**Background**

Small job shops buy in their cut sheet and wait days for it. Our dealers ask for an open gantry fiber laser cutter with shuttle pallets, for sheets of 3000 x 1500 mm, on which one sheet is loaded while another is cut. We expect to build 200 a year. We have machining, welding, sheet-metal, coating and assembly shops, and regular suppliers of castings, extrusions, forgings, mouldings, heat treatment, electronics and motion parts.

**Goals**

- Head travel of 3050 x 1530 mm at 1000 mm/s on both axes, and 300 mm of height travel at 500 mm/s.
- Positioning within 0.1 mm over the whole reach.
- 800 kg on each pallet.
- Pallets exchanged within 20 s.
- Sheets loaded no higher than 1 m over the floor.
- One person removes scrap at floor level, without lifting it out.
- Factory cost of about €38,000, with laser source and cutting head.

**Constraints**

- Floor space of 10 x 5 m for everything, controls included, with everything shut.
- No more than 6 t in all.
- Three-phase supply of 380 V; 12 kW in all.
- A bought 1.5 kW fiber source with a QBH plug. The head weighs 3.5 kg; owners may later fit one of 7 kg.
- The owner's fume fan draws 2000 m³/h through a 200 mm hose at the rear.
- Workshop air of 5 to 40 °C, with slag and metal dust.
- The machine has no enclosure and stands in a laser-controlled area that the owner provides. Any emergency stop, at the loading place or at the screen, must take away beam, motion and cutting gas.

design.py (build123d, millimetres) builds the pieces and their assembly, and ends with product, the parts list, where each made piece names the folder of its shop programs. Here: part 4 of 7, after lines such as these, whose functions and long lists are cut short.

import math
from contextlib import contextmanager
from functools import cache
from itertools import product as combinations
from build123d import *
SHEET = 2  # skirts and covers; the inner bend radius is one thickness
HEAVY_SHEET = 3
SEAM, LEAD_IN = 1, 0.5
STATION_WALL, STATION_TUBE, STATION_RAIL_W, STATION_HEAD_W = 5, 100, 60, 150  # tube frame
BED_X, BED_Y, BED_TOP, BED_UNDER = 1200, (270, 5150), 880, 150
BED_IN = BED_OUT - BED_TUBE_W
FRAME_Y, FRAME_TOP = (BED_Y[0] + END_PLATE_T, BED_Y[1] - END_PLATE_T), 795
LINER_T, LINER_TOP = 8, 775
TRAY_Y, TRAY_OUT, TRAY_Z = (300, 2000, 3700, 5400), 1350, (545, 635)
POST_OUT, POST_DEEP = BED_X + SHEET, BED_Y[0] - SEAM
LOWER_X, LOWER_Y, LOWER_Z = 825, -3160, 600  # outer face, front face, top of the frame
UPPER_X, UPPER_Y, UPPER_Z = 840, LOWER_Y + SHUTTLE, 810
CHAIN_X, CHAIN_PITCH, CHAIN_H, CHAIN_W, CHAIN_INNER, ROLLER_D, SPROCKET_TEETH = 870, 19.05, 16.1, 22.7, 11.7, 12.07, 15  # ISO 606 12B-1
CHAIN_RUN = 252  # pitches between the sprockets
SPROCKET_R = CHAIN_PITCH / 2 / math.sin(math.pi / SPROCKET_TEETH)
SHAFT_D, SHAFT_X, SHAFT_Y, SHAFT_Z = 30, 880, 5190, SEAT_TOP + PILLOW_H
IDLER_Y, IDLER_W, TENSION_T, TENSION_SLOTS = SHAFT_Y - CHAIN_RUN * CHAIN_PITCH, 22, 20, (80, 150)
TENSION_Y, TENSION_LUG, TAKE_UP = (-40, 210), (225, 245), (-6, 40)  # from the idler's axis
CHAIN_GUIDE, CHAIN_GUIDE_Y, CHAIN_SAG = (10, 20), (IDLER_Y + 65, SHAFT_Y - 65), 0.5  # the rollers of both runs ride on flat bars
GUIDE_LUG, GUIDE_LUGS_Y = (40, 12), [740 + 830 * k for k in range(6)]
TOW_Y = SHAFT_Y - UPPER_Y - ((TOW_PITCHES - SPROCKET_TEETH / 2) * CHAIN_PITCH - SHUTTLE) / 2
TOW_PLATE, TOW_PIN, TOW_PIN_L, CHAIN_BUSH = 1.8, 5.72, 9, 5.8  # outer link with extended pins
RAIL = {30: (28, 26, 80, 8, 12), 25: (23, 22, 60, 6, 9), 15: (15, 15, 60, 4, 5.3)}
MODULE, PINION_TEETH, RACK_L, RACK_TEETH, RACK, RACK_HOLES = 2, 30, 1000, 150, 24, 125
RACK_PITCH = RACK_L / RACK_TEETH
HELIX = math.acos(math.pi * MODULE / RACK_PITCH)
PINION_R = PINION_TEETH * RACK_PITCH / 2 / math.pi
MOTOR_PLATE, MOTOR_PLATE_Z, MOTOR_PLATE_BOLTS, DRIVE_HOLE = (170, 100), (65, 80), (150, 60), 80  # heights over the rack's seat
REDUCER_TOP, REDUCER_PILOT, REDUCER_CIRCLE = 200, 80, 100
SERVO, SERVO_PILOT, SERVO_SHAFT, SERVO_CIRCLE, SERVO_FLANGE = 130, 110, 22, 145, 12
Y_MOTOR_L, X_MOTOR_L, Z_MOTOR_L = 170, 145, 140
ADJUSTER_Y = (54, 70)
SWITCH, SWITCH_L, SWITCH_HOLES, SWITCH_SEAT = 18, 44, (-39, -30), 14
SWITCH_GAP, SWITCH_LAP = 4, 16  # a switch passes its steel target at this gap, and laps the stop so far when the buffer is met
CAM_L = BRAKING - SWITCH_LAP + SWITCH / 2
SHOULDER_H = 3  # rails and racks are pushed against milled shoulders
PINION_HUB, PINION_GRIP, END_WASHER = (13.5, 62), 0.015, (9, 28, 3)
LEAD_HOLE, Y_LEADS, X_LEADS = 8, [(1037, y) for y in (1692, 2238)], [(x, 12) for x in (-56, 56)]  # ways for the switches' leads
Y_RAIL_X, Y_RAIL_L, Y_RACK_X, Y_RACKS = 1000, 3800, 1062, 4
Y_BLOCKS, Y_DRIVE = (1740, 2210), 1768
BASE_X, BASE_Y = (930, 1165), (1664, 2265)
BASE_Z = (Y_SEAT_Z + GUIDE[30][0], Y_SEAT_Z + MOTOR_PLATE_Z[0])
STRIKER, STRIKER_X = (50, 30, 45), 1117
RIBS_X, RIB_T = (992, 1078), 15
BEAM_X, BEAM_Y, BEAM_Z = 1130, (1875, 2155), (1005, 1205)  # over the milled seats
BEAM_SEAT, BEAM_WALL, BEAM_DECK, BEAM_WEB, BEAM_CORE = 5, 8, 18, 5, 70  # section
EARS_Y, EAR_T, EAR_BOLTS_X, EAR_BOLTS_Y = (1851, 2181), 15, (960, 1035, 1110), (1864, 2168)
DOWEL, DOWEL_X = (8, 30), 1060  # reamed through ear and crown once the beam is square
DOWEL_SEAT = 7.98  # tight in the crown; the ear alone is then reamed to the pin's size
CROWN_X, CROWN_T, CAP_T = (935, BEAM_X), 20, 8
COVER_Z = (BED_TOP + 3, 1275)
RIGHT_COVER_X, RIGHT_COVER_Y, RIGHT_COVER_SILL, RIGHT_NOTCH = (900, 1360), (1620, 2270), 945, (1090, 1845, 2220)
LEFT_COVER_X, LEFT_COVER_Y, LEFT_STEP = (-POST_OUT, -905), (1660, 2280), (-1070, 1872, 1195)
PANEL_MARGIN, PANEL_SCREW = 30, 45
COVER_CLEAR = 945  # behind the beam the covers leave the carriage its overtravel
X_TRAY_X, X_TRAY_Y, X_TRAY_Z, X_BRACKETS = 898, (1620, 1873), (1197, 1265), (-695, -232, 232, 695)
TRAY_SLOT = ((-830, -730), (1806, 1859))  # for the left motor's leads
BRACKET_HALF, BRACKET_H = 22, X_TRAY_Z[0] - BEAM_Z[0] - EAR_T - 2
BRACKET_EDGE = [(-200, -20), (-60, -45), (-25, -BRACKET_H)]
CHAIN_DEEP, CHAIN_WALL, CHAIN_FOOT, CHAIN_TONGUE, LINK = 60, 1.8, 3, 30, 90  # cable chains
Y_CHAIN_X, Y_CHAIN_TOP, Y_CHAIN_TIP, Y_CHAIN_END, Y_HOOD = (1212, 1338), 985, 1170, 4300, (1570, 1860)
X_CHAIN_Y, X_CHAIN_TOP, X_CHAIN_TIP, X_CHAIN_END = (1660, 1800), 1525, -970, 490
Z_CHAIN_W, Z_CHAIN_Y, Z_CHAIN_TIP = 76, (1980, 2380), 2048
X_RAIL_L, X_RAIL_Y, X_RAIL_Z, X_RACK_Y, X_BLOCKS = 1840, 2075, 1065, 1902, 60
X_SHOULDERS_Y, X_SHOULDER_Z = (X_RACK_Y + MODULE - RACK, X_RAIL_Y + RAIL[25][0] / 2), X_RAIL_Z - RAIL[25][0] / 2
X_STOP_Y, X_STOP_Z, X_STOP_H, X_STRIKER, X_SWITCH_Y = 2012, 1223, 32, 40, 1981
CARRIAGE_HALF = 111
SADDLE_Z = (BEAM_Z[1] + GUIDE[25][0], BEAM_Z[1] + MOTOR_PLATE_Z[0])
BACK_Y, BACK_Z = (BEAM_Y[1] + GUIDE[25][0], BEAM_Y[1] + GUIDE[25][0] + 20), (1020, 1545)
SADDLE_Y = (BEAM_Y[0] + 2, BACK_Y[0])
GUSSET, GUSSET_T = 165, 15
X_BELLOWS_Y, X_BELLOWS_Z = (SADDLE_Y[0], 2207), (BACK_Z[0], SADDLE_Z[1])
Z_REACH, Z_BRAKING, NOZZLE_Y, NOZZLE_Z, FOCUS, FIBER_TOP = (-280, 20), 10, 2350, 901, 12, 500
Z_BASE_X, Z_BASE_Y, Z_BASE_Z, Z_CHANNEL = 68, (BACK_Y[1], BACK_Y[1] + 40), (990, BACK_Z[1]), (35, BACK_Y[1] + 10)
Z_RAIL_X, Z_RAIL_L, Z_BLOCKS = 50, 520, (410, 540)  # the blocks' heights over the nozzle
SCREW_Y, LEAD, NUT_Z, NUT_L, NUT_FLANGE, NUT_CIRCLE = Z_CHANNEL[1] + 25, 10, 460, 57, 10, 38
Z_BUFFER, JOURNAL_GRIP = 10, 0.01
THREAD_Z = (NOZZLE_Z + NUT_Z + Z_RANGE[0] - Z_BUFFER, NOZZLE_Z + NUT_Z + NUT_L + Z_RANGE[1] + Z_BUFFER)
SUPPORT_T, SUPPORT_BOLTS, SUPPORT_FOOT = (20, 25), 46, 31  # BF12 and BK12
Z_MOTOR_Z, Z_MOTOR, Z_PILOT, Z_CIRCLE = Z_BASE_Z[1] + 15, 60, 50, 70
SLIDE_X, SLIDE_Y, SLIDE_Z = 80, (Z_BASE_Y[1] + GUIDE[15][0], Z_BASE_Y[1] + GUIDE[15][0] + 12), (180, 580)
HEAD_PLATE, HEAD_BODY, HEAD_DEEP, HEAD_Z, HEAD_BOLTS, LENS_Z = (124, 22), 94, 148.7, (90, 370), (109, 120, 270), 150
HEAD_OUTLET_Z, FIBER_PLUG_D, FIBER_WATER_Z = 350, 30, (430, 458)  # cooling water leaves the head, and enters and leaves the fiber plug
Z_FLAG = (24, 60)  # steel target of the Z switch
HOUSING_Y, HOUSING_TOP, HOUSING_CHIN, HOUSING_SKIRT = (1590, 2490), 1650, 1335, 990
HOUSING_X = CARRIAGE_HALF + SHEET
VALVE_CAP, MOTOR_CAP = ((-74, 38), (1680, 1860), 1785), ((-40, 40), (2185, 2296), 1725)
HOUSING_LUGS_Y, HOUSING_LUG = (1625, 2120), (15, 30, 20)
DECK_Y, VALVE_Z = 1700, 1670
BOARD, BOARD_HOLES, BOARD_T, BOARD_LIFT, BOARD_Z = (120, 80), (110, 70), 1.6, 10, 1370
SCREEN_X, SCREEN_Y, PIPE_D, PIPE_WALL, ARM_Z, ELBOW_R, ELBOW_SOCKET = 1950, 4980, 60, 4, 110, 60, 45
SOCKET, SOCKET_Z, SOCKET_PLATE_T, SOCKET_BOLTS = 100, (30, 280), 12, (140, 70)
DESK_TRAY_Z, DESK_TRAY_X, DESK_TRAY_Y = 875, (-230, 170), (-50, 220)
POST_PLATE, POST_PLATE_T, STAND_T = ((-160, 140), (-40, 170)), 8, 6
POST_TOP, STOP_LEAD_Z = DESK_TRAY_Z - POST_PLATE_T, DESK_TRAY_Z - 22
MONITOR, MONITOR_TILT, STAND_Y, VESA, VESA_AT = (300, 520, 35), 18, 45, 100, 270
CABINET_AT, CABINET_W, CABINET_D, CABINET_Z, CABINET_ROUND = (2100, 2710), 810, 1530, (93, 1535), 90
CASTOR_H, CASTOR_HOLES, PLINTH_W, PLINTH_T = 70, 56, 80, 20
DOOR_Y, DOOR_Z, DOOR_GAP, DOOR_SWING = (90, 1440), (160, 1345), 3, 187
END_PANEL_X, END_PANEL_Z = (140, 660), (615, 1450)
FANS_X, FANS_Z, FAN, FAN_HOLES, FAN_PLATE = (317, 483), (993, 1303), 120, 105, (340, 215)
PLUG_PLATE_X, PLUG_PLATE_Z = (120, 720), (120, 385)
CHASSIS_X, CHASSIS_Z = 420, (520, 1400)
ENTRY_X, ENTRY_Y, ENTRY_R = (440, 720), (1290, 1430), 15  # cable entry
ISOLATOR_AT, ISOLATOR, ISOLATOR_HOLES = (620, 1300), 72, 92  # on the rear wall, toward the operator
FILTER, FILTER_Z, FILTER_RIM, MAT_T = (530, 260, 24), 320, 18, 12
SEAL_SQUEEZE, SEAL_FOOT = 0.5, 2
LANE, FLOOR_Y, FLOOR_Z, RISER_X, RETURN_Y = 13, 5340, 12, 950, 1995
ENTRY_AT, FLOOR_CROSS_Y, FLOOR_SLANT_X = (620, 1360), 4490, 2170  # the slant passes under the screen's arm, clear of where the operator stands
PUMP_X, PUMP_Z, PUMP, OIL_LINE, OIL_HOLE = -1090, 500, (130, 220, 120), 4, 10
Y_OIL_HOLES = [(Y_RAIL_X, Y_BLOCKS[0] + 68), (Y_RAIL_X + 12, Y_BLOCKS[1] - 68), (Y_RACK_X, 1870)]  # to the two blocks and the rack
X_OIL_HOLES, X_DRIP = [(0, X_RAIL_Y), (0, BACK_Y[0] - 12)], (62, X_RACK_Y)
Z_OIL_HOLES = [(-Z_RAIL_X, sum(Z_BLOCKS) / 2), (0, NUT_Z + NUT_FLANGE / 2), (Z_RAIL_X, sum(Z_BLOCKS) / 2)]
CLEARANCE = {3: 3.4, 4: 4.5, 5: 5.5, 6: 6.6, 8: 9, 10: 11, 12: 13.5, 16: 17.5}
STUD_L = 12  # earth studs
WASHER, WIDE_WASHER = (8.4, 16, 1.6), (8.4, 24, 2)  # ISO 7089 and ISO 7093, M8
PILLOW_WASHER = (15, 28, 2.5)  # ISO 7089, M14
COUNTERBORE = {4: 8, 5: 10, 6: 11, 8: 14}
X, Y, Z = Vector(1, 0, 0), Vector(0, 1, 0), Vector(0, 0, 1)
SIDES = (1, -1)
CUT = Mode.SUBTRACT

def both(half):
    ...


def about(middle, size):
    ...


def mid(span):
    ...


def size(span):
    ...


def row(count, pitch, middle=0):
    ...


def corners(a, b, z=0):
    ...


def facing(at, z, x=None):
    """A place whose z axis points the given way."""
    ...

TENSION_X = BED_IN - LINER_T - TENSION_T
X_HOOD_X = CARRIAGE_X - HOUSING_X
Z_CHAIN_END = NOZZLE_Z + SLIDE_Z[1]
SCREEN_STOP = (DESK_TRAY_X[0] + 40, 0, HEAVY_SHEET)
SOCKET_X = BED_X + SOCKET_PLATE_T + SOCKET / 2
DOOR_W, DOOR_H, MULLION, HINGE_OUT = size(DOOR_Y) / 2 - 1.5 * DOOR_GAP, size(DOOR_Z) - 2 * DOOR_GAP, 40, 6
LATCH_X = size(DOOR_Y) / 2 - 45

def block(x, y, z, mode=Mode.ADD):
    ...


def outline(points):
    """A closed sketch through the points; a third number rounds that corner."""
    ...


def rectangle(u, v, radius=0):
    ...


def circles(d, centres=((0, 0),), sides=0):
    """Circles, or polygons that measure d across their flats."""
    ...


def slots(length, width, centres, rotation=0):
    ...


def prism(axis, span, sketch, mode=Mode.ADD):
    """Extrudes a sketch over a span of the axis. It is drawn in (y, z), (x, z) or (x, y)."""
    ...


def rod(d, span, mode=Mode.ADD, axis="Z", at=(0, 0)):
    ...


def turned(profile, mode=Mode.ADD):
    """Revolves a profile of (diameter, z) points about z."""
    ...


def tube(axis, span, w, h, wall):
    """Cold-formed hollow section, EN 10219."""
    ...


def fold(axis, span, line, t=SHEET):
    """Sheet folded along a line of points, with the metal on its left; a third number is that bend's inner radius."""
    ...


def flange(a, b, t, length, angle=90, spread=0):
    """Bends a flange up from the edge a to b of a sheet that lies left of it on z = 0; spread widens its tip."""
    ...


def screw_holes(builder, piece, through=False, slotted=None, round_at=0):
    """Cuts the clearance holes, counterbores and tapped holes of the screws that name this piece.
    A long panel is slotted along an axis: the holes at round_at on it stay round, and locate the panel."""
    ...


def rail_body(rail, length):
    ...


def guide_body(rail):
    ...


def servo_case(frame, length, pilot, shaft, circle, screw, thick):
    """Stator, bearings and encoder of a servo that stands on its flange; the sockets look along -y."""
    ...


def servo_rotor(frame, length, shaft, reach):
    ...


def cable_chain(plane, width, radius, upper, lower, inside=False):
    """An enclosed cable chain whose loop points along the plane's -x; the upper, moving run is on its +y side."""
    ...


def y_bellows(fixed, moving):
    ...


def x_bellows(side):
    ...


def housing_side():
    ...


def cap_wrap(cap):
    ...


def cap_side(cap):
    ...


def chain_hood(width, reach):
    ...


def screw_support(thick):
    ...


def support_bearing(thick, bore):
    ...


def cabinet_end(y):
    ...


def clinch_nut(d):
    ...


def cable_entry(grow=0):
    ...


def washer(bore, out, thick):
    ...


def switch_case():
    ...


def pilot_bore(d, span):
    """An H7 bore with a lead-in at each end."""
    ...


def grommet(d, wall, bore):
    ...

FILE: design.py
def make_idler_sleeve():
    with BuildPart() as p:
        span = (0, TENSION_X - CHAIN_X - IDLER_W / 2)
        rod(28, span)
        rod(16.5, span, CUT)
    return p.part


def make_tension_plate():
    with BuildPart() as p:
        prism("X", both(TENSION_T / 2), rectangle(TENSION_Y, both(35), 5))
        prism("X", both(TENSION_T / 2), slots(size(TAKE_UP) + 8, 14.5, [(y + mid(TAKE_UP), 0) for y in TENSION_SLOTS]), CUT)
        screw_holes(p, "Tension plate")
    return p.part


def make_wide_washer():
    with BuildPart() as p:
        washer(*WIDE_WASHER)
    return p.part


def make_pillow_washer():
    with BuildPart() as p:
        washer(*PILLOW_WASHER)
    return p.part


def make_tension_lug():
    with BuildPart() as p:
        block(both(TENSION_T / 2), TENSION_LUG, both(25))
        screw_holes(p, "Tension lug")
    return p.part


def make_chain_guide():
    with BuildPart() as p:
        block(both(CHAIN_GUIDE[0] / 2), CHAIN_GUIDE_Y, (0, CHAIN_GUIDE[1]))
    return p.part


def make_guide_lug():
    with BuildPart() as p:
        block((CHAIN_GUIDE[0] / 2, BED_IN - LINER_T - CHAIN_X), both(GUIDE_LUG[0] / 2), (0, GUIDE_LUG[1]))
    return p.part


def make_tow_link():
    with BuildPart() as p:
        inner, outer = CHAIN_W / 2, CHAIN_W / 2 + TOW_PLATE
        for s in SIDES:
            prism("X", (s * inner, s * outer), slots(CHAIN_PITCH + CHAIN_H, CHAIN_H, [(0, 0)]))
        prism("X", both(outer + TOW_PIN_L), circles(TOW_PIN, [(y, 0) for y in row(2, CHAIN_PITCH)]))
    return p.part


def make_roller_chain():
    with BuildPart() as p:
        centre, long = [((IDLER_Y + SHAFT_Y) / 2, 0)], SHAFT_Y - IDLER_Y
        for s in SIDES:
            for grow, mode in ((CHAIN_H, Mode.ADD), (-CHAIN_H, CUT)):
                prism("X", (s * CHAIN_INNER / 2, s * CHAIN_W / 2), slots(long + 2 * SPROCKET_R + grow, 2 * SPROCKET_R + grow, centre), mode)
        rollers = [(IDLER_Y + k * CHAIN_PITCH, SPROCKET_R) for k in range(1, CHAIN_RUN)] + [(IDLER_Y + (k + 0.5) * CHAIN_PITCH, -SPROCKET_R) for k in range(CHAIN_RUN)]
        turns = [2 * math.pi * k / SPROCKET_TEETH for k in range(SPROCKET_TEETH // 2 + 1)]
        rollers += [(y + s * SPROCKET_R * math.sin(a), SPROCKET_R * math.cos(a)) for y, s in ((SHAFT_Y, 1), (IDLER_Y, -1)) for a in turns]
        pins = [(y, z) for front, z in zip((LOWER_Y, UPPER_Y), both(SPROCKET_R)) for y in row(2, CHAIN_PITCH, front + TOW_Y)]
        rollers = pins + [at for at in rollers if min(math.dist(at, pin) for pin in pins) > ROLLER_D + 1]
        with Locations(*[facing((0, y, z), X) for y, z in rollers]):
            Cylinder(ROLLER_D / 2, CHAIN_INNER)
        prism("X", both(CHAIN_W), circles(CHAIN_BUSH, pins), CUT)
    return p.part


# ---------------------------------------------------------------- rack drives
def make_rack():
    with BuildPart() as p:
        half_gap, flank = RACK_PITCH / 4 + 0.03, math.tan(math.radians(20)) / math.cos(HELIX)
        root, lean = -1.25 * MODULE, RACK * math.tan(HELIX)
        teeth = [(x + s * (RACK_PITCH / 2 - half_gap - y * flank), y) for x in row(RACK_TEETH, RACK_PITCH) for s, y in ((-1, root), (-1, MODULE), (1, MODULE), (1, root))]
        end = RACK_L / 2 - 0.3
        section = outline([(end, root), (end, MODULE - RACK), (-end, MODULE - RACK), (-end, root), *teeth])
        extrude(Pos(-lean / 2, 0, 0) * section, amount=math.hypot(RACK, lean), dir=(lean, 0, RACK))
        holes = [(x, -13) for x in row(RACK_L // RACK_HOLES, RACK_HOLES)]
        prism("Z", (0, RACK), circles(CLEARANCE[6], holes), CUT)
        prism("Z", (RACK - 7, RACK), circles(COUNTERBORE[6], holes), CUT)
    return p.part


def make_pinion():
    with BuildPart() as p:
        pressure = math.atan(math.tan(math.radians(20)) / math.cos(HELIX))
        base = PINION_R * math.cos(pressure)

        def half_tooth(r):
            roll = math.acos(min(base / r, 1))
            return math.pi / 2 / PINION_TEETH + math.tan(pressure) - pressure - math.tan(roll) + roll
        radii = [PINION_R + MODULE * k for k in (-1.25, -0.6, 0, 0.5, 1)]
        start, twist = (1 - RACK / 2) * math.tan(HELIX) / PINION_R - math.pi / 2, RACK * math.tan(HELIX) / PINION_R
        flanks = [[Vector(r, 0, 1).rotate(Axis.Z, math.degrees(start + 2 * math.pi * k / PINION_TEETH + s * half_tooth(r))) for r in radii[::-s]] for k in range(PINION_TEETH) for s in (-1, 1)]
        edges = [edge for a, b in zip(flanks, flanks[1:] + flanks[:1]) for edge in (Edge.make_spline(a), Edge.make_line(a[-1], b[0]))]
        add(Solid.extrude_linear_with_rotation(Face(Wire(edges)), (0, 0, 1), (0, 0, RACK), math.degrees(twist)))
        rod(45, (RACK + 1, PINION_HUB[1]))
        rod(END_WASHER[1] + 2, (0, PINION_HUB[0]), CUT)
        pilot_bore(SERVO_SHAFT, PINION_HUB)
        block((0, SERVO_SHAFT / 2 + 2.8), both(3), PINION_HUB, CUT)
    return p.part


def make_end_washer():
    with BuildPart() as p:
        washer(*END_WASHER)
    return p.part


def make_reducer_housing():
    with BuildPart() as p:
        prism("Z", (MOTOR_PLATE_Z[1], 165), rectangle(both(45), both(45), 6))
        prism("Z", (165, REDUCER_TOP), rectangle(both(SERVO / 2), both(SERVO / 2), 4))
        turned([(0, 70), (REDUCER_PILOT - 1, 70), (REDUCER_PILOT - 0.02, 70.5), (REDUCER_PILOT - 0.02, 80), (0, 80)])
        for d, span in ((40.1, (70, 105)), (70.1, (104.95, 130.05)), (40.1, (130, REDUCER_TOP)), (52.1, (139.95, 155.05)), (SERVO_PILOT + 0.03, (REDUCER_TOP - 5, REDUCER_TOP))):
            rod(d, span, CUT)
        screw_holes(p, "Reducer housing")
    return p.part


def make_reducer_output():
    with BuildPart() as p:
        # the pinion is shrunk on warm, and an end screw holds it to the shoulder
        d, end, shoulder = SERVO_SHAFT + PINION_GRIP, PINION_HUB[0] + LEAD_IN, PINION_HUB[1]
        turned([(0, end), (d - 2 * LEAD_IN, end), (d, end + LEAD_IN), (d, shoulder), (30, shoulder), (30, 68), (40, 68), (40, 105), (70, 105), (70, 130), (15, 130), (15, 109), (0, 109)])
        block((0, SERVO_SHAFT / 2 + 2.5), both(3), about(mid((end, shoulder)), 45))  # key DIN 6885, 6 x 6 x 45
        screw_holes(p, "Reducer output")
    return p.part


def make_reducer_sun():
    with BuildPart() as p:
        turned([(0, 110), (14, 110), (14, 132), (40, 132), (40, 140), (52, 140), (52, 155), (40, 155), (40, 190), (SERVO_SHAFT, 190), (SERVO_SHAFT, 143), (0, 143)])
    return p.part


def make_y_motor():
    with BuildPart() as p:
        servo_case(SERVO, Y_MOTOR_L, SERVO_PILOT, SERVO_SHAFT, SERVO_CIRCLE, 8, SERVO_FLANGE)
    return p.part


def make_y_rotor():
    with BuildPart() as p:
        servo_rotor(SERVO, Y_MOTOR_L, SERVO_SHAFT, 55)
    return p.part


def make_x_motor():
    with BuildPart() as p:
        servo_case(SERVO, X_MOTOR_L, SERVO_PILOT, SERVO_SHAFT, SERVO_CIRCLE, 8, SERVO_FLANGE)
    return p.part


def make_x_rotor():
    with BuildPart() as p:
        servo_rotor(SERVO, X_MOTOR_L, SERVO_SHAFT, 55)
    return p.part


def make_motor_plate():
    with BuildPart() as p:
        block(both(MOTOR_PLATE[0] / 2), both(MOTOR_PLATE[1] / 2), MOTOR_PLATE_Z)
        pilot_bore(REDUCER_PILOT, MOTOR_PLATE_Z)
        prism("Z", MOTOR_PLATE_Z, circles(LEAD_HOLE, [*X_LEADS, (X_DRIP[0], -PINION_R)]), CUT)
        prism("Z", MOTOR_PLATE_Z, slots(15, CLEARANCE[8], corners(*MOTOR_PLATE_BOLTS), 90), CUT)
        screw_holes(p, "Motor plate")
    return p.part


def make_adjusting_block():
    with BuildPart() as p:
        block(both(30), ADJUSTER_Y, (MOTOR_PLATE_Z[0], MOTOR_PLATE_Z[0] + 16))
        screw_holes(p, "Adjusting block")
    return p.part


# ---------------------------------------------------------------- gantry
def make_y_rail():
    with BuildPart() as p:
        rail_body(30, Y_RAIL_L)
    return p.part


def make_y_block():
    with BuildPart() as p:
        guide_body(30)
    return p.part


def make_x_rail():
    with BuildPart() as p:
        rail_body(25, X_RAIL_L)
    return p.part


def make_x_block():
    with BuildPart() as p:
        guide_body(25)
    return p.part


def make_z_rail():
    with BuildPart() as p:
        rail_body(15, Z_RAIL_L)
    return p.part


def make_z_block():
    with BuildPart() as p:
        guide_body(15)
    return p.part


def make_washer():
    with BuildPart() as p:
        washer(*WASHER)
    return p.part


def make_seat_base():
    with BuildPart() as p:
        block([x - Y_RAIL_X for x in BASE_X], BASE_Y, both(size(BASE_Z) / 2))
        rod(DRIVE_HOLE, both(size(BASE_Z)), CUT, at=(Y_RACK_X + PINION_R - Y_RAIL_X, Y_DRIVE))
        prism("Z", both(size(BASE_Z)), circles(LEAD_HOLE, [(x - Y_RAIL_X, y) for x, y in Y_LEADS]), CUT)
        prism("Z", both(size(BASE_Z)), circles(OIL_HOLE, [(x - Y_RAIL_X, y) for x, y in Y_OIL_HOLES]), CUT)
        screw_holes(p, "Seat base", through=True)
    return p.part


def make_seat_rib():
    with BuildPart() as p:
        block(both(RIB_T / 2), both(size(BEAM_Y) / 2 - 15), (0, BEAM_Z[0] - CROWN_T - BASE_Z[1]))
        screw_holes(p, "Seat rib")
    return p.part


def make_seat_crown():
    with BuildPart() as p:
        block(both(size(CROWN_X) / 2), both(size(EARS_Y) / 2), (0, CROWN_T))
        prism("Z", (0, CROWN_T), circles(DOWEL_SEAT, [(DOWEL_X - mid(CROWN_X), y - mid(EARS_Y)) for y in EAR_BOLTS_Y]), CUT)
        screw_holes(p, "Seat crown")
    return p.part


def make_dowel_pin():
    with BuildPart() as p:
        rod(DOWEL[0], (0, DOWEL[1]))
        chamfer(p.edges().filter_by(GeomType.CIRCLE), 0.8)
    return p.part


def make_y_striker():
    with BuildPart() as p:
        block(both(STRIKER[0] / 2), both(STRIKER[1] / 2), (-STRIKER[2], 0))
        screw_holes(p, "Y striker")
    return p.part


def make_beam():
    with BuildPart() as p:
        (front, rear), (low, top) = BEAM_Y, BEAM_Z
        back, deck, ear, seat = rear - BEAM_SEAT, top - BEAM_SEAT, low + EAR_T, about(X_RAIL_Z, 40)
        under_rail, (before_rack, behind_rail), rib = X_SHOULDER_Z, X_SHOULDERS_Y, top + SHOULDER_H
        rear_seat = [(back, seat[0]), (rear + SHOULDER_H, seat[0]), (rear + SHOULDER_H, under_rail), (rear, under_rail), (rear, seat[1]), (back, seat[1])]
        top_seat = [(X_RAIL_Y + 20, deck), (X_RAIL_Y + 20, rib), (behind_rail, rib), (behind_rail, top), (X_STOP_Y - 38, top), (X_STOP_Y - 38, deck)]
        rack_seat = [(X_RACK_Y + 6, deck), (X_RACK_Y + 6, top), (before_rack, top), (before_rack, rib), (front, rib)]
        prism("X", both(BEAM_X), outline([(EARS_Y[0], low), (EARS_Y[1], low), (EARS_Y[1], ear), (back, ear), *rear_seat, (back, deck), *top_seat, *rack_seat, (front, ear), (EARS_Y[0], ear)]))
        prism("Z", (low, ear), circles(DOWEL[0], [(x, y) for x in both(DOWEL_X) for y in EAR_BOLTS_Y]), CUT)
        room_y, room_z = (front + BEAM_WALL, back - BEAM_WALL), (low + BEAM_WALL, deck - BEAM_DECK)
        diagonal = math.degrees(math.atan2(size(room_z), size(room_y)))
        with BuildSketch(Plane.YZ) as cells:  # a thin tube on eight webs
            with Locations((mid(room_y), mid(room_z))):
                Rectangle(size(room_y), size(room_z))
                for angle in (0, 90, diagonal, -diagonal):
                    Rectangle(2 * size(room_y), BEAM_WEB, rotation=angle, mode=CUT)
                Circle(BEAM_CORE / 2, mode=CUT)
            with Locations((back, X_RAIL_Z)):
                Rectangle(2 * BEAM_DECK, 30, mode=CUT)
            fillet(cells.vertices(), 2)
            with Locations((mid(room_y), mid(room_z))):
                Circle(BEAM_CORE / 2 - BEAM_WEB)
        extrude(amount=BEAM_X, both=True, mode=CUT)
        screw_holes(p, "Beam")
    return p.part


def make_beam_cap():
    with BuildPart() as p:
        prism("X", both(CAP_T / 2), rectangle(X_BELLOWS_Y, (BEAM_Z[0], X_BELLOWS_Z[1] - SHEET), 3))
        screw_holes(p, "Beam cap")
    return p.part


def make_x_stop():
    with BuildPart() as p:
        step, target = X_SWITCH_Y + SWITCH / 2 + 2 - X_STOP_Y, SADDLE_Z[0] - SWITCH - SWITCH_GAP - BEAM_Z[1]  # the limit switch runs over this shoulder
        prism("X", both(8), outline([(-38, 0), (-step, 0), (-step, X_STOP_H), (step, X_STOP_H), (step, target), (-38, target)]))
        screw_holes(p, "X stop")
    return p.part


def make_x_cam():
    with BuildPart() as p:
        block(both(CAM_L / 2), both(8), (0, SADDLE_Z[0] - SWITCH - SWITCH_GAP - BEAM_Z[1]))
        screw_holes(p, "X cam")
    return p.part


def make_proximity_switch():
    with BuildPart() as p:
        switch_case()
    return p.part


def make_limit_switch():
    with BuildPart() as p:
        switch_case()
    return p.part


def make_gantry_apron():
    with BuildPart() as p:
        prism("X", both(SHEET / 2), outline([(BASE_Y[0], BASE_Z[0]), (BASE_Y[1], BASE_Z[0]), (BASE_Y[1], BASE_Z[1] + 25), (EARS_Y[1], BEAM_Z[0] - 10), (BASE_Y[0], BEAM_Z[0] - 10)]))
        screw_holes(p, "Gantry apron")
    return p.part


def make_right_cover_wall():
    with BuildPart() as p:
        (inner, outer), (front, rear) = RIGHT_COVER_X, RIGHT_COVER_Y
        fold("Z", (COVER_Z[0], COVER_Z[1] - SHEET), [(inner, front), (outer, front), (outer, rear), (COVER_CLEAR, rear)])
        block((POST_OUT, outer), (front, rear), (COVER_Z[0], RIGHT_COVER_SILL), CUT)
        block(about(mid(Y_CHAIN_X), size(Y_CHAIN_X) + 4 * HEAVY_SHEET), (front, front + SHEET), (COVER_Z[0], Y_CHAIN_TOP + HEAVY_SHEET), CUT)
        screw_holes(p, "Right cover wall")
    return p.part


def make_right_cover_top():
    with BuildPart() as p:
        (inner, outer), (front, rear), span = RIGHT_COVER_X, RIGHT_COVER_Y, (COVER_Z[1] - SHEET, COVER_Z[1])
        prism("Z", span, outline([(inner, front), (outer, front, 2 * SHEET), (outer, rear, 2 * SHEET), (COVER_CLEAR, rear), (COVER_CLEAR, DECK_Y - 10), (inner, DECK_Y - 10)]))
        block((inner, RIGHT_NOTCH[0]), RIGHT_NOTCH[1:], span, CUT)
    return p.part


def make_right_cover_panel():
    with BuildPart() as p:
        prism("X", (RIGHT_COVER_X[1], RIGHT_COVER_X[1] + SHEET), rectangle(about(mid(RIGHT_COVER_Y), size(RIGHT_COVER_Y) - 2 * PANEL_MARGIN), (RIGHT_COVER_SILL + 5, COVER_Z[1] - PANEL_MARGIN), 3))
        screw_holes(p, "Right cover panel")
    return p.part


def make_left_cover_wall():
    with BuildPart() as p:
        (outer, inner), (front, rear), (step_x, step_y, step_z) = LEFT_COVER_X, LEFT_COVER_Y, LEFT_STEP
        fold("Z", (COVER_Z[0], COVER_Z[1] - SHEET), [(-COVER_CLEAR, rear), (outer, rear), (outer, front), (inner, front)])
        block((outer, inner), (front, step_y + SHEET), (step_z - SHEET, COVER_Z[1]), CUT)
        block((step_x, inner), (front, rear), (step_z - SHEET, COVER_Z[1]), CUT)
        screw_holes(p, "Left cover wall")
    return p.part


def make_left_cover_top():
    with BuildPart() as p:
        (front, rear), (step_x, step_y, step_z) = LEFT_COVER_Y, LEFT_STEP
        fold("X", LEFT_COVER_X, [(rear, COVER_Z[1]), (step_y - SHEET, COVER_Z[1]), (step_y - SHEET, step_z), (front, step_z)])
        block((step_x, LEFT_COVER_X[1]), (step_y - 3 * SHEET, rear), COVER_Z, CUT)
    return p.part


def make_left_cover_panel():
    with BuildPart() as p:
        (front, rear), (_, step_y, step_z), m = LEFT_COVER_Y, LEFT_STEP, PANEL_MARGIN
        prism("X", (-POST_OUT - SHEET, -POST_OUT), outline([(front + m, COVER_Z[0] + m), (rear - m, COVER_Z[0] + m), (rear - m, COVER_Z[1] - m), (step_y + m, COVER_Z[1] - m), (step_y + m, step_z - m), (front + m, step_z - m)]))
        screw_holes(p, "Left cover panel")
    return p.part


def make_right_standoff():
    with BuildPart() as p:
        prism("Z", (0, RIGHT_COVER_X[1] - SHEET - BEAM_X - CAP_T), circles(19, sides=6))
        screw_holes(p, "Right standoff")
    return p.part


def make_left_standoff():
    with BuildPart() as p:
        prism("Z", (0, BED_X - BEAM_X - CAP_T), circles(19, sides=6))
        screw_holes(p, "Left standoff")
    return p.part


def make_x_chain_tray():
    with BuildPart() as p:
        fold("X", both(X_TRAY_X), [(X_TRAY_Y[0], X_TRAY_Z[1]), (X_TRAY_Y[0], X_TRAY_Z[0]), (X_TRAY_Y[1], X_TRAY_Z[0]), (X_TRAY_Y[1], X_TRAY_Z[1])])
        prism("Z", about(X_TRAY_Z[0], 10), rectangle(*TRAY_SLOT, 10), CUT)
        screw_holes(p, "X chain tray")
    return p.part

def make_tray_bracket():
    with BuildPart() as p:
        tip = BRACKET_EDGE[0][0]
        fold("Z", (-BRACKET_H, 0), [(BRACKET_HALF, 0), (-BRACKET_HALF, 0), (-BRACKET_HALF, tip)], HEAVY_SHEET)
        prism("X", both(BRACKET_HALF), outline([*BRACKET_EDGE, (tip, -BRACKET_H)]), CUT)
        screw_holes(p, "Tray bracket")
    return p.part


def make_tray_rib():
    with BuildPart() as p:
        prism("X", (BRACKET_HALF - HEAVY_SHEET, BRACKET_HALF), outline([(-HEAVY_SHEET, 0), (BRACKET_EDGE[0][0], 0), *BRACKET_EDGE, (-HEAVY_SHEET, -BRACKET_H)]))
    return p.part


def make_y_chain_hood():
    with BuildPart() as p:
        chain_hood(size(Y_CHAIN_X), size(Y_HOOD))
        screw_holes(p, "Y chain hood")
    return p.part


def make_x_chain_hood():
    with BuildPart() as p:
        chain_hood(size(X_CHAIN_Y), 78)
        screw_holes(p, "X chain hood")
    return p.part


def make_y_cable_chain():
    with BuildPart() as p:
        radius = (Y_CHAIN_TOP - TRAY_Z[0] - SHEET - CHAIN_FOOT) / 2
        turn = Y_CHAIN_TIP + radius
        cable_chain(Plane((mid(Y_CHAIN_X), turn, Y_CHAIN_TOP - radius), x_dir=Y, z_dir=X), size(Y_CHAIN_X), radius, Y_HOOD[1] - 2 - CHAIN_TONGUE - turn, Y_CHAIN_END - turn)
        screw_holes(p, "Y cable chain")
    return p.part


def make_x_cable_chain():
    with BuildPart() as p:
        radius = (X_CHAIN_TOP - X_TRAY_Z[0] - SHEET - CHAIN_FOOT) / 2
        turn = X_CHAIN_TIP + radius
        cable_chain(Plane((turn, mid(X_CHAIN_Y), X_CHAIN_TOP - radius), x_dir=X, z_dir=-Y), size(X_CHAIN_Y), radius, X_HOOD_X - 2 - CHAIN_TONGUE - turn, X_CHAIN_END - turn)
        screw_holes(p, "X cable chain")
    return p.part


def make_z_cable_chain():
    with BuildPart() as p:
        radius = size(Z_CHAIN_Y) / 2
        turn = Z_CHAIN_TIP - radius
        cable_chain(Plane((0, mid(Z_CHAIN_Y), turn), x_dir=-Z, z_dir=X), Z_CHAIN_W, radius, turn - Z_CHAIN_END, turn - HOUSING_TOP, inside=True)
        screw_holes(p, "Z cable chain")
    return p.part


def make_front_bellows():
    with BuildPart() as p:
        y_bellows(FRAME_Y[0], BASE_Y[0])
        screw_holes(p, "Front bellows")
    return p.part


def make_rear_bellows():
    with BuildPart() as p:
        y_bellows(FRAME_Y[1], BASE_Y[1])
        screw_holes(p, "Rear bellows")
    return p.part


def make_right_bellows():
    with BuildPart() as p:
        x_bellows(1)
        screw_holes(p, "Right bellows")
    return p.part


def make_left_bellows():
    with BuildPart() as p:
        x_bellows(-1)
        screw_holes(p, "Left bellows")
    return p.part


# ---------------------------------------------------------------- carriage and Z axis
def make_saddle():
    with BuildPart() as p:
        block(both(CARRIAGE_HALF), SADDLE_Y, SADDLE_Z)
        rod(DRIVE_HOLE, SADDLE_Z, CUT, at=(0, X_RACK_Y + PINION_R))
        prism("Z", SADDLE_Z, circles(LEAD_HOLE, [(x, X_RACK_Y + PINION_R + y) for x, y in X_LEADS]), CUT)
        prism("Z", SADDLE_Z, circles(OIL_HOLE, [*X_OIL_HOLES, X_DRIP]), CUT)
        screw_holes(p, "Saddle")
    return p.part


def make_carriage_plate():
    with BuildPart() as p:
        block(both(CARRIAGE_HALF), BACK_Y, BACK_Z)
        screw_holes(p, "Carriage plate")
    return p.part


def make_carriage_gusset():
    with BuildPart() as p:
        prism("X", both(GUSSET_T / 2), outline([(0, 0), (0, GUSSET), (-35, GUSSET), (-GUSSET, 35), (-GUSSET, 0)]))
        screw_holes(p, "Carriage gusset")
    return p.part


def make_x_striker():
    with BuildPart() as p:
        block(both(X_STRIKER), both(20), (-35, 0))
        screw_holes(p, "X striker")
    return p.part


def make_z_base():
    with BuildPart() as p:
        block(both(Z_BASE_X), (Z_BASE_Y[0], Z_BASE_Y[1] + SHOULDER_H), Z_BASE_Z)
        block(both(Z_RAIL_X + RAIL[15][0] / 2), (Z_BASE_Y[1], Z_BASE_Y[1] + SHOULDER_H), Z_BASE_Z, CUT)
        block(both(Z_CHANNEL[0]), (Z_CHANNEL[1], Z_BASE_Y[1]), Z_BASE_Z, CUT)
        screw_holes(p, "Z base")
    return p.part


def make_z_motor_plate():
    with BuildPart() as p:
        span = (0, Z_MOTOR_Z - Z_BASE_Z[1])
        block(both(Z_BASE_X), (Z_BASE_Y[0] - SCREW_Y, 31), span)
        pilot_bore(Z_PILOT, span)
        screw_holes(p, "Z motor plate")
    return p.part


def make_nut_housing():
    with BuildPart() as p:
        block(both(26), (-22, SLIDE_Y[0] - SCREW_Y), (0, 45))
        pilot_bore(28, (0, 45))
        screw_holes(p, "Nut housing")
    return p.part


def make_head_plate():
    with BuildPart() as p:
        block(both(SLIDE_X), SLIDE_Y, SLIDE_Z)
        prism("Y", SLIDE_Y, circles(OIL_HOLE, Z_OIL_HOLES), CUT)
        screw_holes(p, "Head plate")
    return p.part


def make_z_flag():
    with BuildPart() as p:
        prism("Y", (-SHEET, 0), rectangle((0, Z_FLAG[0]), (-Z_FLAG[1], 0), 2))
        screw_holes(p, "Z flag")
    return p.part


def make_z_chain_block():
    with BuildPart() as p:
        block(both(28), (0, Z_CHAIN_Y[1] - CHAIN_DEEP - SLIDE_Y[1]), both(15))
        screw_holes(p, "Z chain block")
    return p.part


def make_fixed_support():
    with BuildPart() as p:
        screw_support(SUPPORT_T[1])
        screw_holes(p, "Fixed support")
    return p.part


def make_fixed_bearing():
    with BuildPart() as p:
        support_bearing(SUPPORT_T[1], 12)
    return p.part


def make_floating_support():
    with BuildPart() as p:
        screw_support(SUPPORT_T[0])
        screw_holes(p, "Floating support")
    return p.part


def make_floating_bearing():
    with BuildPart() as p:
        support_bearing(SUPPORT_T[0], 10)
    return p.part


def make_bearing_nut():
    with BuildPart() as p:
        prism("Z", (0, 10), circles(19, sides=6))
        rod(12, (0, 10), CUT)
    return p.part


def make_z_buffer():
    with BuildPart() as p:
        rod(28, both(Z_BUFFER / 2))
        rod(19, both(Z_BUFFER / 2), CUT)
    return p.part


def make_ball_screw():
    with BuildPart() as p:
        low = -size(THREAD_Z)
        floating, fixed = 10 + JOURNAL_GRIP, 12 + JOURNAL_GRIP  # k5 journals
        turned([(0, low - 18), (floating, low - 18), (floating, low), (16, low), (16, 0), (fixed, 0), (fixed, SUPPORT_T[1] - 1), (12, SUPPORT_T[1]), (12, 36), (10, 36), (10, 62), (0, 62)])
    return p.part


def make_ball_nut():
    with BuildPart() as p:
        rod(48, (0, NUT_FLANGE))
        block(both(24), both(20), (0, NUT_FLANGE), Mode.INTERSECT)
        turned([(0, 0), (27.98, 0), (27.98, NUT_L - 0.8), (26.4, NUT_L), (0, NUT_L)])
        rod(16.1, (0, NUT_L), CUT)
        screw_holes(p, "Ball nut")
    return p.part


def make_coupling():
    with BuildPart() as p:
        turned([(10, -22), (32, -22), (32, -4), (26, -4), (26, 4), (32, 4), (32, 22), (14, 22), (14, 0), (10, 0)])
    return p.part


def make_z_motor():
    with BuildPart() as p:
        servo_case(Z_MOTOR, Z_MOTOR_L, Z_PILOT - 0.02, 14, Z_CIRCLE, 5, 7)
    return p.part


def make_z_rotor():
    with BuildPart() as p:
        servo_rotor(Z_MOTOR, Z_MOTOR_L, 14, 30)
    return p.part


def make_valve_deck():
    with BuildPart() as p:
        fold("X", both(CARRIAGE_HALF - 2), [(DECK_Y, VALVE_Z + 95), (DECK_Y, SADDLE_Z[1]), (SADDLE_Y[0] + 30, SADDLE_Z[1])], HEAVY_SHEET)
        block(both(MOTOR_PLATE[0] / 2 + 2), (BEAM_Y[0] - 30, BEAM_Y[1]), about(SADDLE_Z[1], 10), CUT)
        for s in SIDES:
            block((mid(VALVE_CAP[0]) + s * 40, s * CARRIAGE_HALF), about(DECK_Y, 10), (BOARD_Z + 70, VALVE_CAP[2]), CUT)
        screw_holes(p, "Valve deck")
    return p.part


def make_gas_valve():
    with BuildPart() as p:
        block(both(25), both(90), (0, 3))
        block(both(35), both(68), (3, 55))
        prism("Z", (55, 110), circles(38, [(0, y) for y in row(3, 44)]))
        screw_holes(p, "Gas valve")
    return p.part


def make_interface_board():
    with BuildPart() as p:
        prism("Z", (0, BOARD_T), rectangle(both(BOARD[0] / 2), both(BOARD[1] / 2)))
        prism("Z", (0, BOARD_T), circles(3.2, corners(*BOARD_HOLES)), CUT)
    return p.part


def make_board_spacer():
    with BuildPart() as p:
        rod(6, (0, BOARD_LIFT))
        rod(3.2, (0, BOARD_LIFT), CUT)
    return p.part


def make_housing_roof():
    with BuildPart() as p:
        top = (HOUSING_TOP - SHEET, HOUSING_TOP)
        fold("X", both(HOUSING_X), [(HOUSING_Y[1], HOUSING_TOP), (HOUSING_Y[0], HOUSING_TOP), (HOUSING_Y[0], HOUSING_CHIN)])
        for across, along, _ in (VALVE_CAP, MOTOR_CAP):
            block(about(mid(across), size(across) - 10), about(mid(along), size(along) - 10), top, CUT)
        block(both(Z_CHAIN_W / 2 - 4), about(Z_CHAIN_Y[0] + CHAIN_DEEP / 2, CHAIN_DEEP - 8), top, CUT)
        block(both(Z_CHAIN_W / 2 + 4), about(Z_CHAIN_Y[1] - CHAIN_DEEP / 2, CHAIN_DEEP + 8), top, CUT)
        screw_holes(p, "Housing roof")
    return p.part


def make_housing_right_side():
    with BuildPart() as p:
        housing_side()
        screw_holes(p, "Housing right side")
    return p.part


def make_housing_left_side():
    with BuildPart() as p:
        housing_side()
        block(both(SHEET), about(mid(X_CHAIN_Y), size(X_CHAIN_Y) - 8), about(X_CHAIN_TOP - CHAIN_DEEP / 2, CHAIN_DEEP - 8), CUT)
        screw_holes(p, "Housing left side")
    return p.part


def make_housing_lug():
    with BuildPart() as p:
        block((-HOUSING_LUG[0], 0), both(HOUSING_LUG[1] / 2), both(HOUSING_LUG[2] / 2))
        screw_holes(p, "Housing lug")
    return p.part


def make_housing_door():
    with BuildPart() as p:
        x, rear = HOUSING_X + SHEET, HOUSING_Y[1] + 2 * SHEET
        fold("Z", (HOUSING_SKIRT, HOUSING_TOP), [(x, rear - 36), (x, rear), (-x, rear), (-x, rear - 36)])
        screw_holes(p, "Housing door")
    return p.part


def make_valve_cap():
    with BuildPart() as p:
        cap_wrap(VALVE_CAP)
        screw_holes(p, "Valve cap")
    return p.part


def make_valve_cap_side():
    with BuildPart() as p:
        cap_side(VALVE_CAP)
    return p.part


def make_motor_cap():
    with BuildPart() as p:
        cap_wrap(MOTOR_CAP)
        screw_holes(p, "Motor cap")
    return p.part


def make_motor_cap_side():
    with BuildPart() as p:
        cap_side(MOTOR_CAP)
    return p.part


def make_z_chain_bracket():
    with BuildPart() as p:
        fold("X", both(Z_CHAIN_W / 2), [(0, 55), (0, 0), (50, 0)])
        screw_holes(p, "Z chain bracket")
    return p.part


# ---------------------------------------------------------------- cutting head; its origin is the nozzle's tip
def make_head_body():
    with BuildPart() as p:
        back = SLIDE_Y[1] - NOZZLE_Y
        block(both(HEAD_PLATE[0] / 2), (back, back + HEAD_PLATE[1]), about(HEAD_BOLTS[2], 160))
        prism("Z", HEAD_Z, rectangle(both(HEAD_BODY / 2), (back + HEAD_PLATE[1] - 5, 45), 5))
        prism("Z", (200, HEAD_Z[1]), rectangle(both(35), (35, back + HEAD_DEEP), 7))  # focus motor and its driver
        turned([(0, HEAD_Z[1]), (40, HEAD_Z[1]), (40, 385), (50, 385), (50, 415), (42, 420), (0, 420)])  # QBH socket
        for d, span in ((27, (HEAD_Z[0], 380)), (20, (380, 420)), (40.1, about(LENS_Z, 30 + 2 * FOCUS)), (30, about(290, 8))):
            rod(d, span, CUT)
        block(both(22), (-22, 45), (100, 112), CUT)
        screw_holes(p, "Head body")
    return p.part


def make_focus_lens():
    with BuildPart() as p:
        turned([(0, LENS_Z - 4), (30, LENS_Z - 2), (30, LENS_Z - 15), (40, LENS_Z - 15), (40, LENS_Z + 15), (30, LENS_Z + 15), (30, LENS_Z + 2), (0, LENS_Z + 4)])
    return p.part


def make_collimator():
    with BuildPart() as p:
        turned([(0, 284), (26, 286), (30, 286), (30, 294), (26, 294), (0, 296)])
    return p.part


def make_window_drawer():
    with BuildPart() as p:
        block(both(22), (-22, 45), (100, 112))
        block(both(36), (45, 50), (96, 116))
        prism("Y", (50, 60), circles(12, [(x, 106) for x in both(28)]))  # thumb screws
        for span in ((100, 104), (108, 112)):
            rod(27, span, CUT)
    return p.part


def make_sensor_body():
    with BuildPart() as p:
        turned([(12, 28), (38, 28), (38, 34), (50, 46), (72, 46), (72, HEAD_Z[0]), (24, HEAD_Z[0])])
    return p.part


def make_lock_ring():
    with BuildPart() as p:
        turned([(26, 17), (42, 17), (42, 33), (38, 33), (38, 20), (26, 20)])
    return p.part


def make_ceramic_ring():
    with BuildPart() as p:
        turned([(11, 15), (26, 15), (26, 20), (32, 20), (32, 28), (11, 28)])
    return p.part


def make_nozzle():
    with BuildPart() as p:
        turned([(2, 0), (5, 0), (22, 10), (28, 10), (28, 15), (11, 15), (11, 20), (8, 20)])
    return p.part


def make_fiber_plug():
    with BuildPart() as p:
        turned([(0, 385), (20, 385), (20, 420), (FIBER_PLUG_D, 420), (FIBER_PLUG_D, 470), (16, FIBER_TOP), (0, FIBER_TOP)])
    return p.part


# ---------------------------------------------------------------- screen
def make_socket_plate():
    with BuildPart() as p:
        prism("X", (0, SOCKET_PLATE_T), rectangle(both(SOCKET_BOLTS[0] / 2 + 20), both(SOCKET_BOLTS[1] / 2 + 25), 5))
        screw_holes(p, "Socket plate")
    return p.part


def make_arm_socket():
    with BuildPart() as p:
        tube("Z", SOCKET_Z, SOCKET, SOCKET, STATION_WALL)
        rod(32, (0, SOCKET), CUT, "X", (0, ARM_Z))
    return p.part


def make_screen_arm():
    with BuildPart() as p:
        span = (SOCKET_X + SOCKET / 2, SCREEN_X - ELBOW_R)
        rod(PIPE_D, span, axis="X")
        rod(PIPE_D - 2 * PIPE_WALL, span, CUT, "X")
    return p.part


def make_elbow():
    with BuildPart() as p:
        with BuildSketch(Plane.XY.offset(ELBOW_R)):
            Circle(PIPE_D / 2 + 2)
            Circle(PIPE_D / 2 - PIPE_WALL, mode=CUT)
        revolve(axis=Axis((-ELBOW_R, 0, ELBOW_R), Y), revolution_arc=90)
        for axis, span in (("Z", (ELBOW_R, ELBOW_R + ELBOW_SOCKET)), ("X", (-ELBOW_R, -ELBOW_R - ELBOW_SOCKET))):
            rod(PIPE_D + 12, span, axis=axis)
            rod(PIPE_D + 0.5, span, CUT, axis)
    return p.part


def make_screen_post():
    with BuildPart() as p:
        rod(PIPE_D, (ARM_Z + ELBOW_R, POST_TOP))
        rod(PIPE_D - 2 * PIPE_WALL, (ARM_Z + ELBOW_R, POST_TOP), CUT)
        rod(LEAD_HOLE, (-PIPE_D, 0), CUT, "X", (0, STOP_LEAD_Z))
    return p.part


def make_lead_grommet():
    with BuildPart() as p:
        grommet(LEAD_HOLE, PIPE_WALL + 0.6, 5)
    return p.part


def make_post_plate():
    with BuildPart() as p:
        prism("Z", (-POST_PLATE_T, 0), rectangle(*POST_PLATE, 30))
        rod(30, (-POST_PLATE_T, 0), CUT)
    return p.part


def make_keyboard_tray():
    with BuildPart() as p:
        fold("X", DESK_TRAY_X, [(DESK_TRAY_Y[0], 0), (DESK_TRAY_Y[1], 0), (DESK_TRAY_Y[1], 22)], HEAVY_SHEET)
        rod(30, both(10), CUT)
        rod(22.3, both(10), CUT, at=SCREEN_STOP)
    return p.part


def make_screen_stand():
    with BuildPart() as p:
        setback = 2 * STAND_T * math.tan(math.radians(90 + MONITOR_TILT) / 2)
        block(both(100), (-85, -setback), (0, STAND_T))
        flange((100, -setback), (-100, -setback), STAND_T, VESA_AT + VESA / 2 + 10, 90 + MONITOR_TILT, -35)
        rod(30, (0, STAND_T), CUT, at=(0, -STAND_Y))
        screw_holes(p, "Screen stand")
    return p.part


def make_monitor():
    with BuildPart() as p:
        w, h, deep = MONITOR
        prism("Z", (0, deep - 14), rectangle(both(w / 2 - 40), both(h / 2 - 90), 12))
        prism("Z", (deep - 14, deep), rectangle(both(w / 2), both(h / 2), 4))
        block(both(w / 2 - 14), both(h / 2 - 20), (deep - 1.5, deep), CUT)
        screw_holes(p, "Monitor")
    return p.part


def make_keyboard():
    with BuildPart() as p:
        prism("Z", (0, 12), rectangle(both(170), both(58), 5))
        with Locations((0, 0, 14)):
            with GridLocations(22, 21, 15, 5):
                Box(18, 17, 4)
    return p.part


# ---------------------------------------------------------------- cabinet
def make_plinth_end():
    with BuildPart() as p:
        block(both(CABINET_W / 2), both(PLINTH_W / 2), (0, PLINTH_T))
        screw_holes(p, "Plinth end")
    return p.part


def make_plinth_side():
    with BuildPart() as p:
        block(both(PLINTH_W / 2), both(CABINET_D / 2 - PLINTH_W), (0, PLINTH_T))
    return p.part


def make_cabinet_floor():
    with BuildPart() as p:
        span = (CABINET_Z[0] - HEAVY_SHEET, CABINET_Z[0])
        block((0, CABINET_W), (0, CABINET_D), span)
        prism("Z", span, cable_entry(), CUT)
        screw_holes(p, "Cabinet floor")
    return p.part


def make_entry_grommet():
    with BuildPart() as p:
        span = (CABINET_Z[0] - HEAVY_SHEET, CABINET_Z[0])
        lips = about(mid(span), HEAVY_SHEET + 4)
        prism("Z", lips, cable_entry(2))
        prism("Z", span, cable_entry(2) - cable_entry(), CUT)
        prism("Z", lips, rectangle([ENTRY_AT[0] + u * LANE for u in (-9.5, 4.5)], about(ENTRY_AT[1], 2 * LANE), 5), CUT)
    return p.part


def make_cable_comb():
    with BuildPart() as p:
        # the leads are tied to it before they leave
        span, floor = (mid(ENTRY_Y) + 13, mid(ENTRY_Y) + 13 + HEAVY_SHEET), CABINET_Z[0]
        block(about(mid(ENTRY_X), size(ENTRY_X) + 80), span, (floor, floor + 70))
        block(about(mid(ENTRY_X), size(ENTRY_X) + 10), span, (floor, floor + 20), CUT)
        prism("Y", span, slots(12, 4, [(x, floor + 45) for x in row(21, 13, mid(ENTRY_X))], 90), CUT)
    return p.part


def make_earth_stud():
    with BuildPart() as p:
        turned([(0, 0), (28, 0), (28, 3), (6, 3), (6, STUD_L), (0, STUD_L)])
        prism("Z", (3, 8), circles(10, sides=6))
    return p.part


def make_clinch_nut_m4():
    with BuildPart() as p:
        clinch_nut(4)
    return p.part


def make_clinch_nut_m5():
    with BuildPart() as p:
        clinch_nut(5)
    return p.part


def make_cabinet_shell():
    with BuildPart() as p:
        fold("Y", (0, CABINET_D), [(CABINET_W, CABINET_Z[1]), (0, CABINET_Z[1], CABINET_ROUND - SHEET), (0, CABINET_Z[0])])
        block((0, SHEET), DOOR_Y, DOOR_Z, CUT)
        screw_holes(p, "Cabinet shell")
    return p.part


def make_cabinet_outer_wall():
    with BuildPart() as p:
        block((CABINET_W - SHEET, CABINET_W), (0, CABINET_D), (CABINET_Z[0], CABINET_Z[1] - SHEET))
        block((CABINET_W - SHEET, CABINET_W), DOOR_Y, DOOR_Z, CUT)
    return p.part


def make_cabinet_front():
    with BuildPart() as p:
        cabinet_end(0)
        prism("Y", (0, SHEET), rectangle(about(mid(FANS_X), FAN_PLATE[0] + 10), about(mid(FANS_Z), size(FANS_Z) + FAN_PLATE[1] + 10), 10), CUT)
        prism("Y", (0, SHEET), rectangle(about(mid(PLUG_PLATE_X), size(PLUG_PLATE_X) - 28), about(mid(PLUG_PLATE_Z), size(PLUG_PLATE_Z) - 46), 5), CUT)
        screw_holes(p, "Cabinet front")
    return p.part


def make_cabinet_rear():
    with BuildPart() as p:
        cabinet_end(CABINET_D - SHEET)
        prism("Y", (CABINET_D - SHEET, CABINET_D), slots(150, 10, [(x, z) for x in row(3, 180, CABINET_W / 2) for z in row(10, 25, FILTER_Z)]), CUT)  # air inlet
        prism("Y", (CABINET_D - SHEET, CABINET_D), rectangle(*[about(at, ISOLATOR + 1) for at in ISOLATOR_AT], 3), CUT)
        screw_holes(p, "Cabinet rear")
    return p.part


def make_chassis_plate():
    with BuildPart() as p:
        block((CHASSIS_X, CHASSIS_X + HEAVY_SHEET), (SHEET, CABINET_D - SHEET), CHASSIS_Z)
        block((CHASSIS_X, CHASSIS_X + HEAVY_SHEET), (0, 100), (FANS_Z[0] - FAN, CHASSIS_Z[1]), CUT)
        screw_holes(p, "Chassis plate")
    return p.part


def make_mullion():
    with BuildPart() as p:
        block(both(3), both(MULLION / 2), both(size(DOOR_Z) / 2 + 40))
    return p.part


def make_cabinet_door():
    with BuildPart() as p:
        half, edge = DOOR_H / 2, DOOR_GAP + DOOR_W
        fold("X", (DOOR_GAP, edge), [(half, -18), (half, 0), (-half, 0), (-half, -18)])
        for s in SIDES:
            block((edge - MULLION / 2 - 2, edge), (s * (half - 2 * SHEET), s * half), (-18, 0), CUT)
        rod(22.3, (-SHEET, 0), CUT, at=(LATCH_X, 0))
    return p.part


def make_door_seal():
    with BuildPart() as p:
        wide, high, lip = size(DOOR_Y) / 2, size(DOOR_Z) / 2, DOOR_GAP + SEAL_SQUEEZE
        block(both(wide + SEAL_FOOT), both(high + SEAL_FOOT), (-2 * SHEET, -SHEET))
        block(both(MULLION / 2), both(high + SEAL_FOOT), (-2 * SHEET, -SHEET), CUT)
        block(both(wide), both(high), (-SHEET, 0))
        for s in SIDES:
            block((s * (DOOR_GAP / 2 + SEAL_SQUEEZE), s * (wide - lip)), both(high - lip), (-2 * SHEET, 0), CUT)
    return p.part


def make_hinge_pin():
    with BuildPart() as p:
        rod(12, (-40, -14), axis="Y")
        rod(12, (14, 40), axis="Y")
        rod(7, both(14), axis="Y")
        for s in SIDES:
            block((-14, 0), (s * 14, s * 40), (-HINGE_OUT, -2))
    return p.part


def make_hinge_barrel():
    with BuildPart() as p:
        rod(11.6, both(13.9), axis="Y")
        block((1, 18), both(13.9), (-HINGE_OUT, -2))
        rod(7.1, both(14), CUT, "Y")
    return p.part


def make_latch_body():
    with BuildPart() as p:
        prism("Z", (0, 5), slots(140, 30, [(0, 0)], 90))
        rod(22, (-8.5, 0))
        rod(10.1, (-8.5, 5), CUT)
    return p.part


def make_latch_handle():
    with BuildPart() as p:
        prism("Z", (5.1, 20), slots(130, 16, [(0, 0)], 90))
        rod(10, (-8.6, 6))
        block(both(1), both(4), (12, 20), CUT)  # keyway
        block(both(3.5), both(3.5), (-11.6, 0))
    return p.part


def make_latch_cam():
    with BuildPart() as p:
        prism("Z", (-11.6, -8.6), slots(50, 18, [(16, 0)]))
        block(both(3.5), both(3.5), (-11.6, 0), CUT)
    return p.part


def make_end_panel():
    with BuildPart() as p:
        prism("Y", (-SHEET, 0), rectangle(END_PANEL_X, END_PANEL_Z, 4))
        for z in FANS_Z:
            prism("Y", (-SHEET, 0), rectangle(about(mid(FANS_X), size(FANS_X) + FAN + 10), about(z, FAN + 10), 4), CUT)
        screw_holes(p, "End panel")
    return p.part


def make_fan_plate():
    with BuildPart() as p:
        prism("Z", (0, SHEET), rectangle(both(FAN_PLATE[0] / 2), both(FAN_PLATE[1] / 2), 4))
        prism("Z", (0, SHEET), circles(FAN - 2, [(x, 0) for x in row(2, size(FANS_X))]), CUT)
        screw_holes(p, "Fan plate")
    return p.part
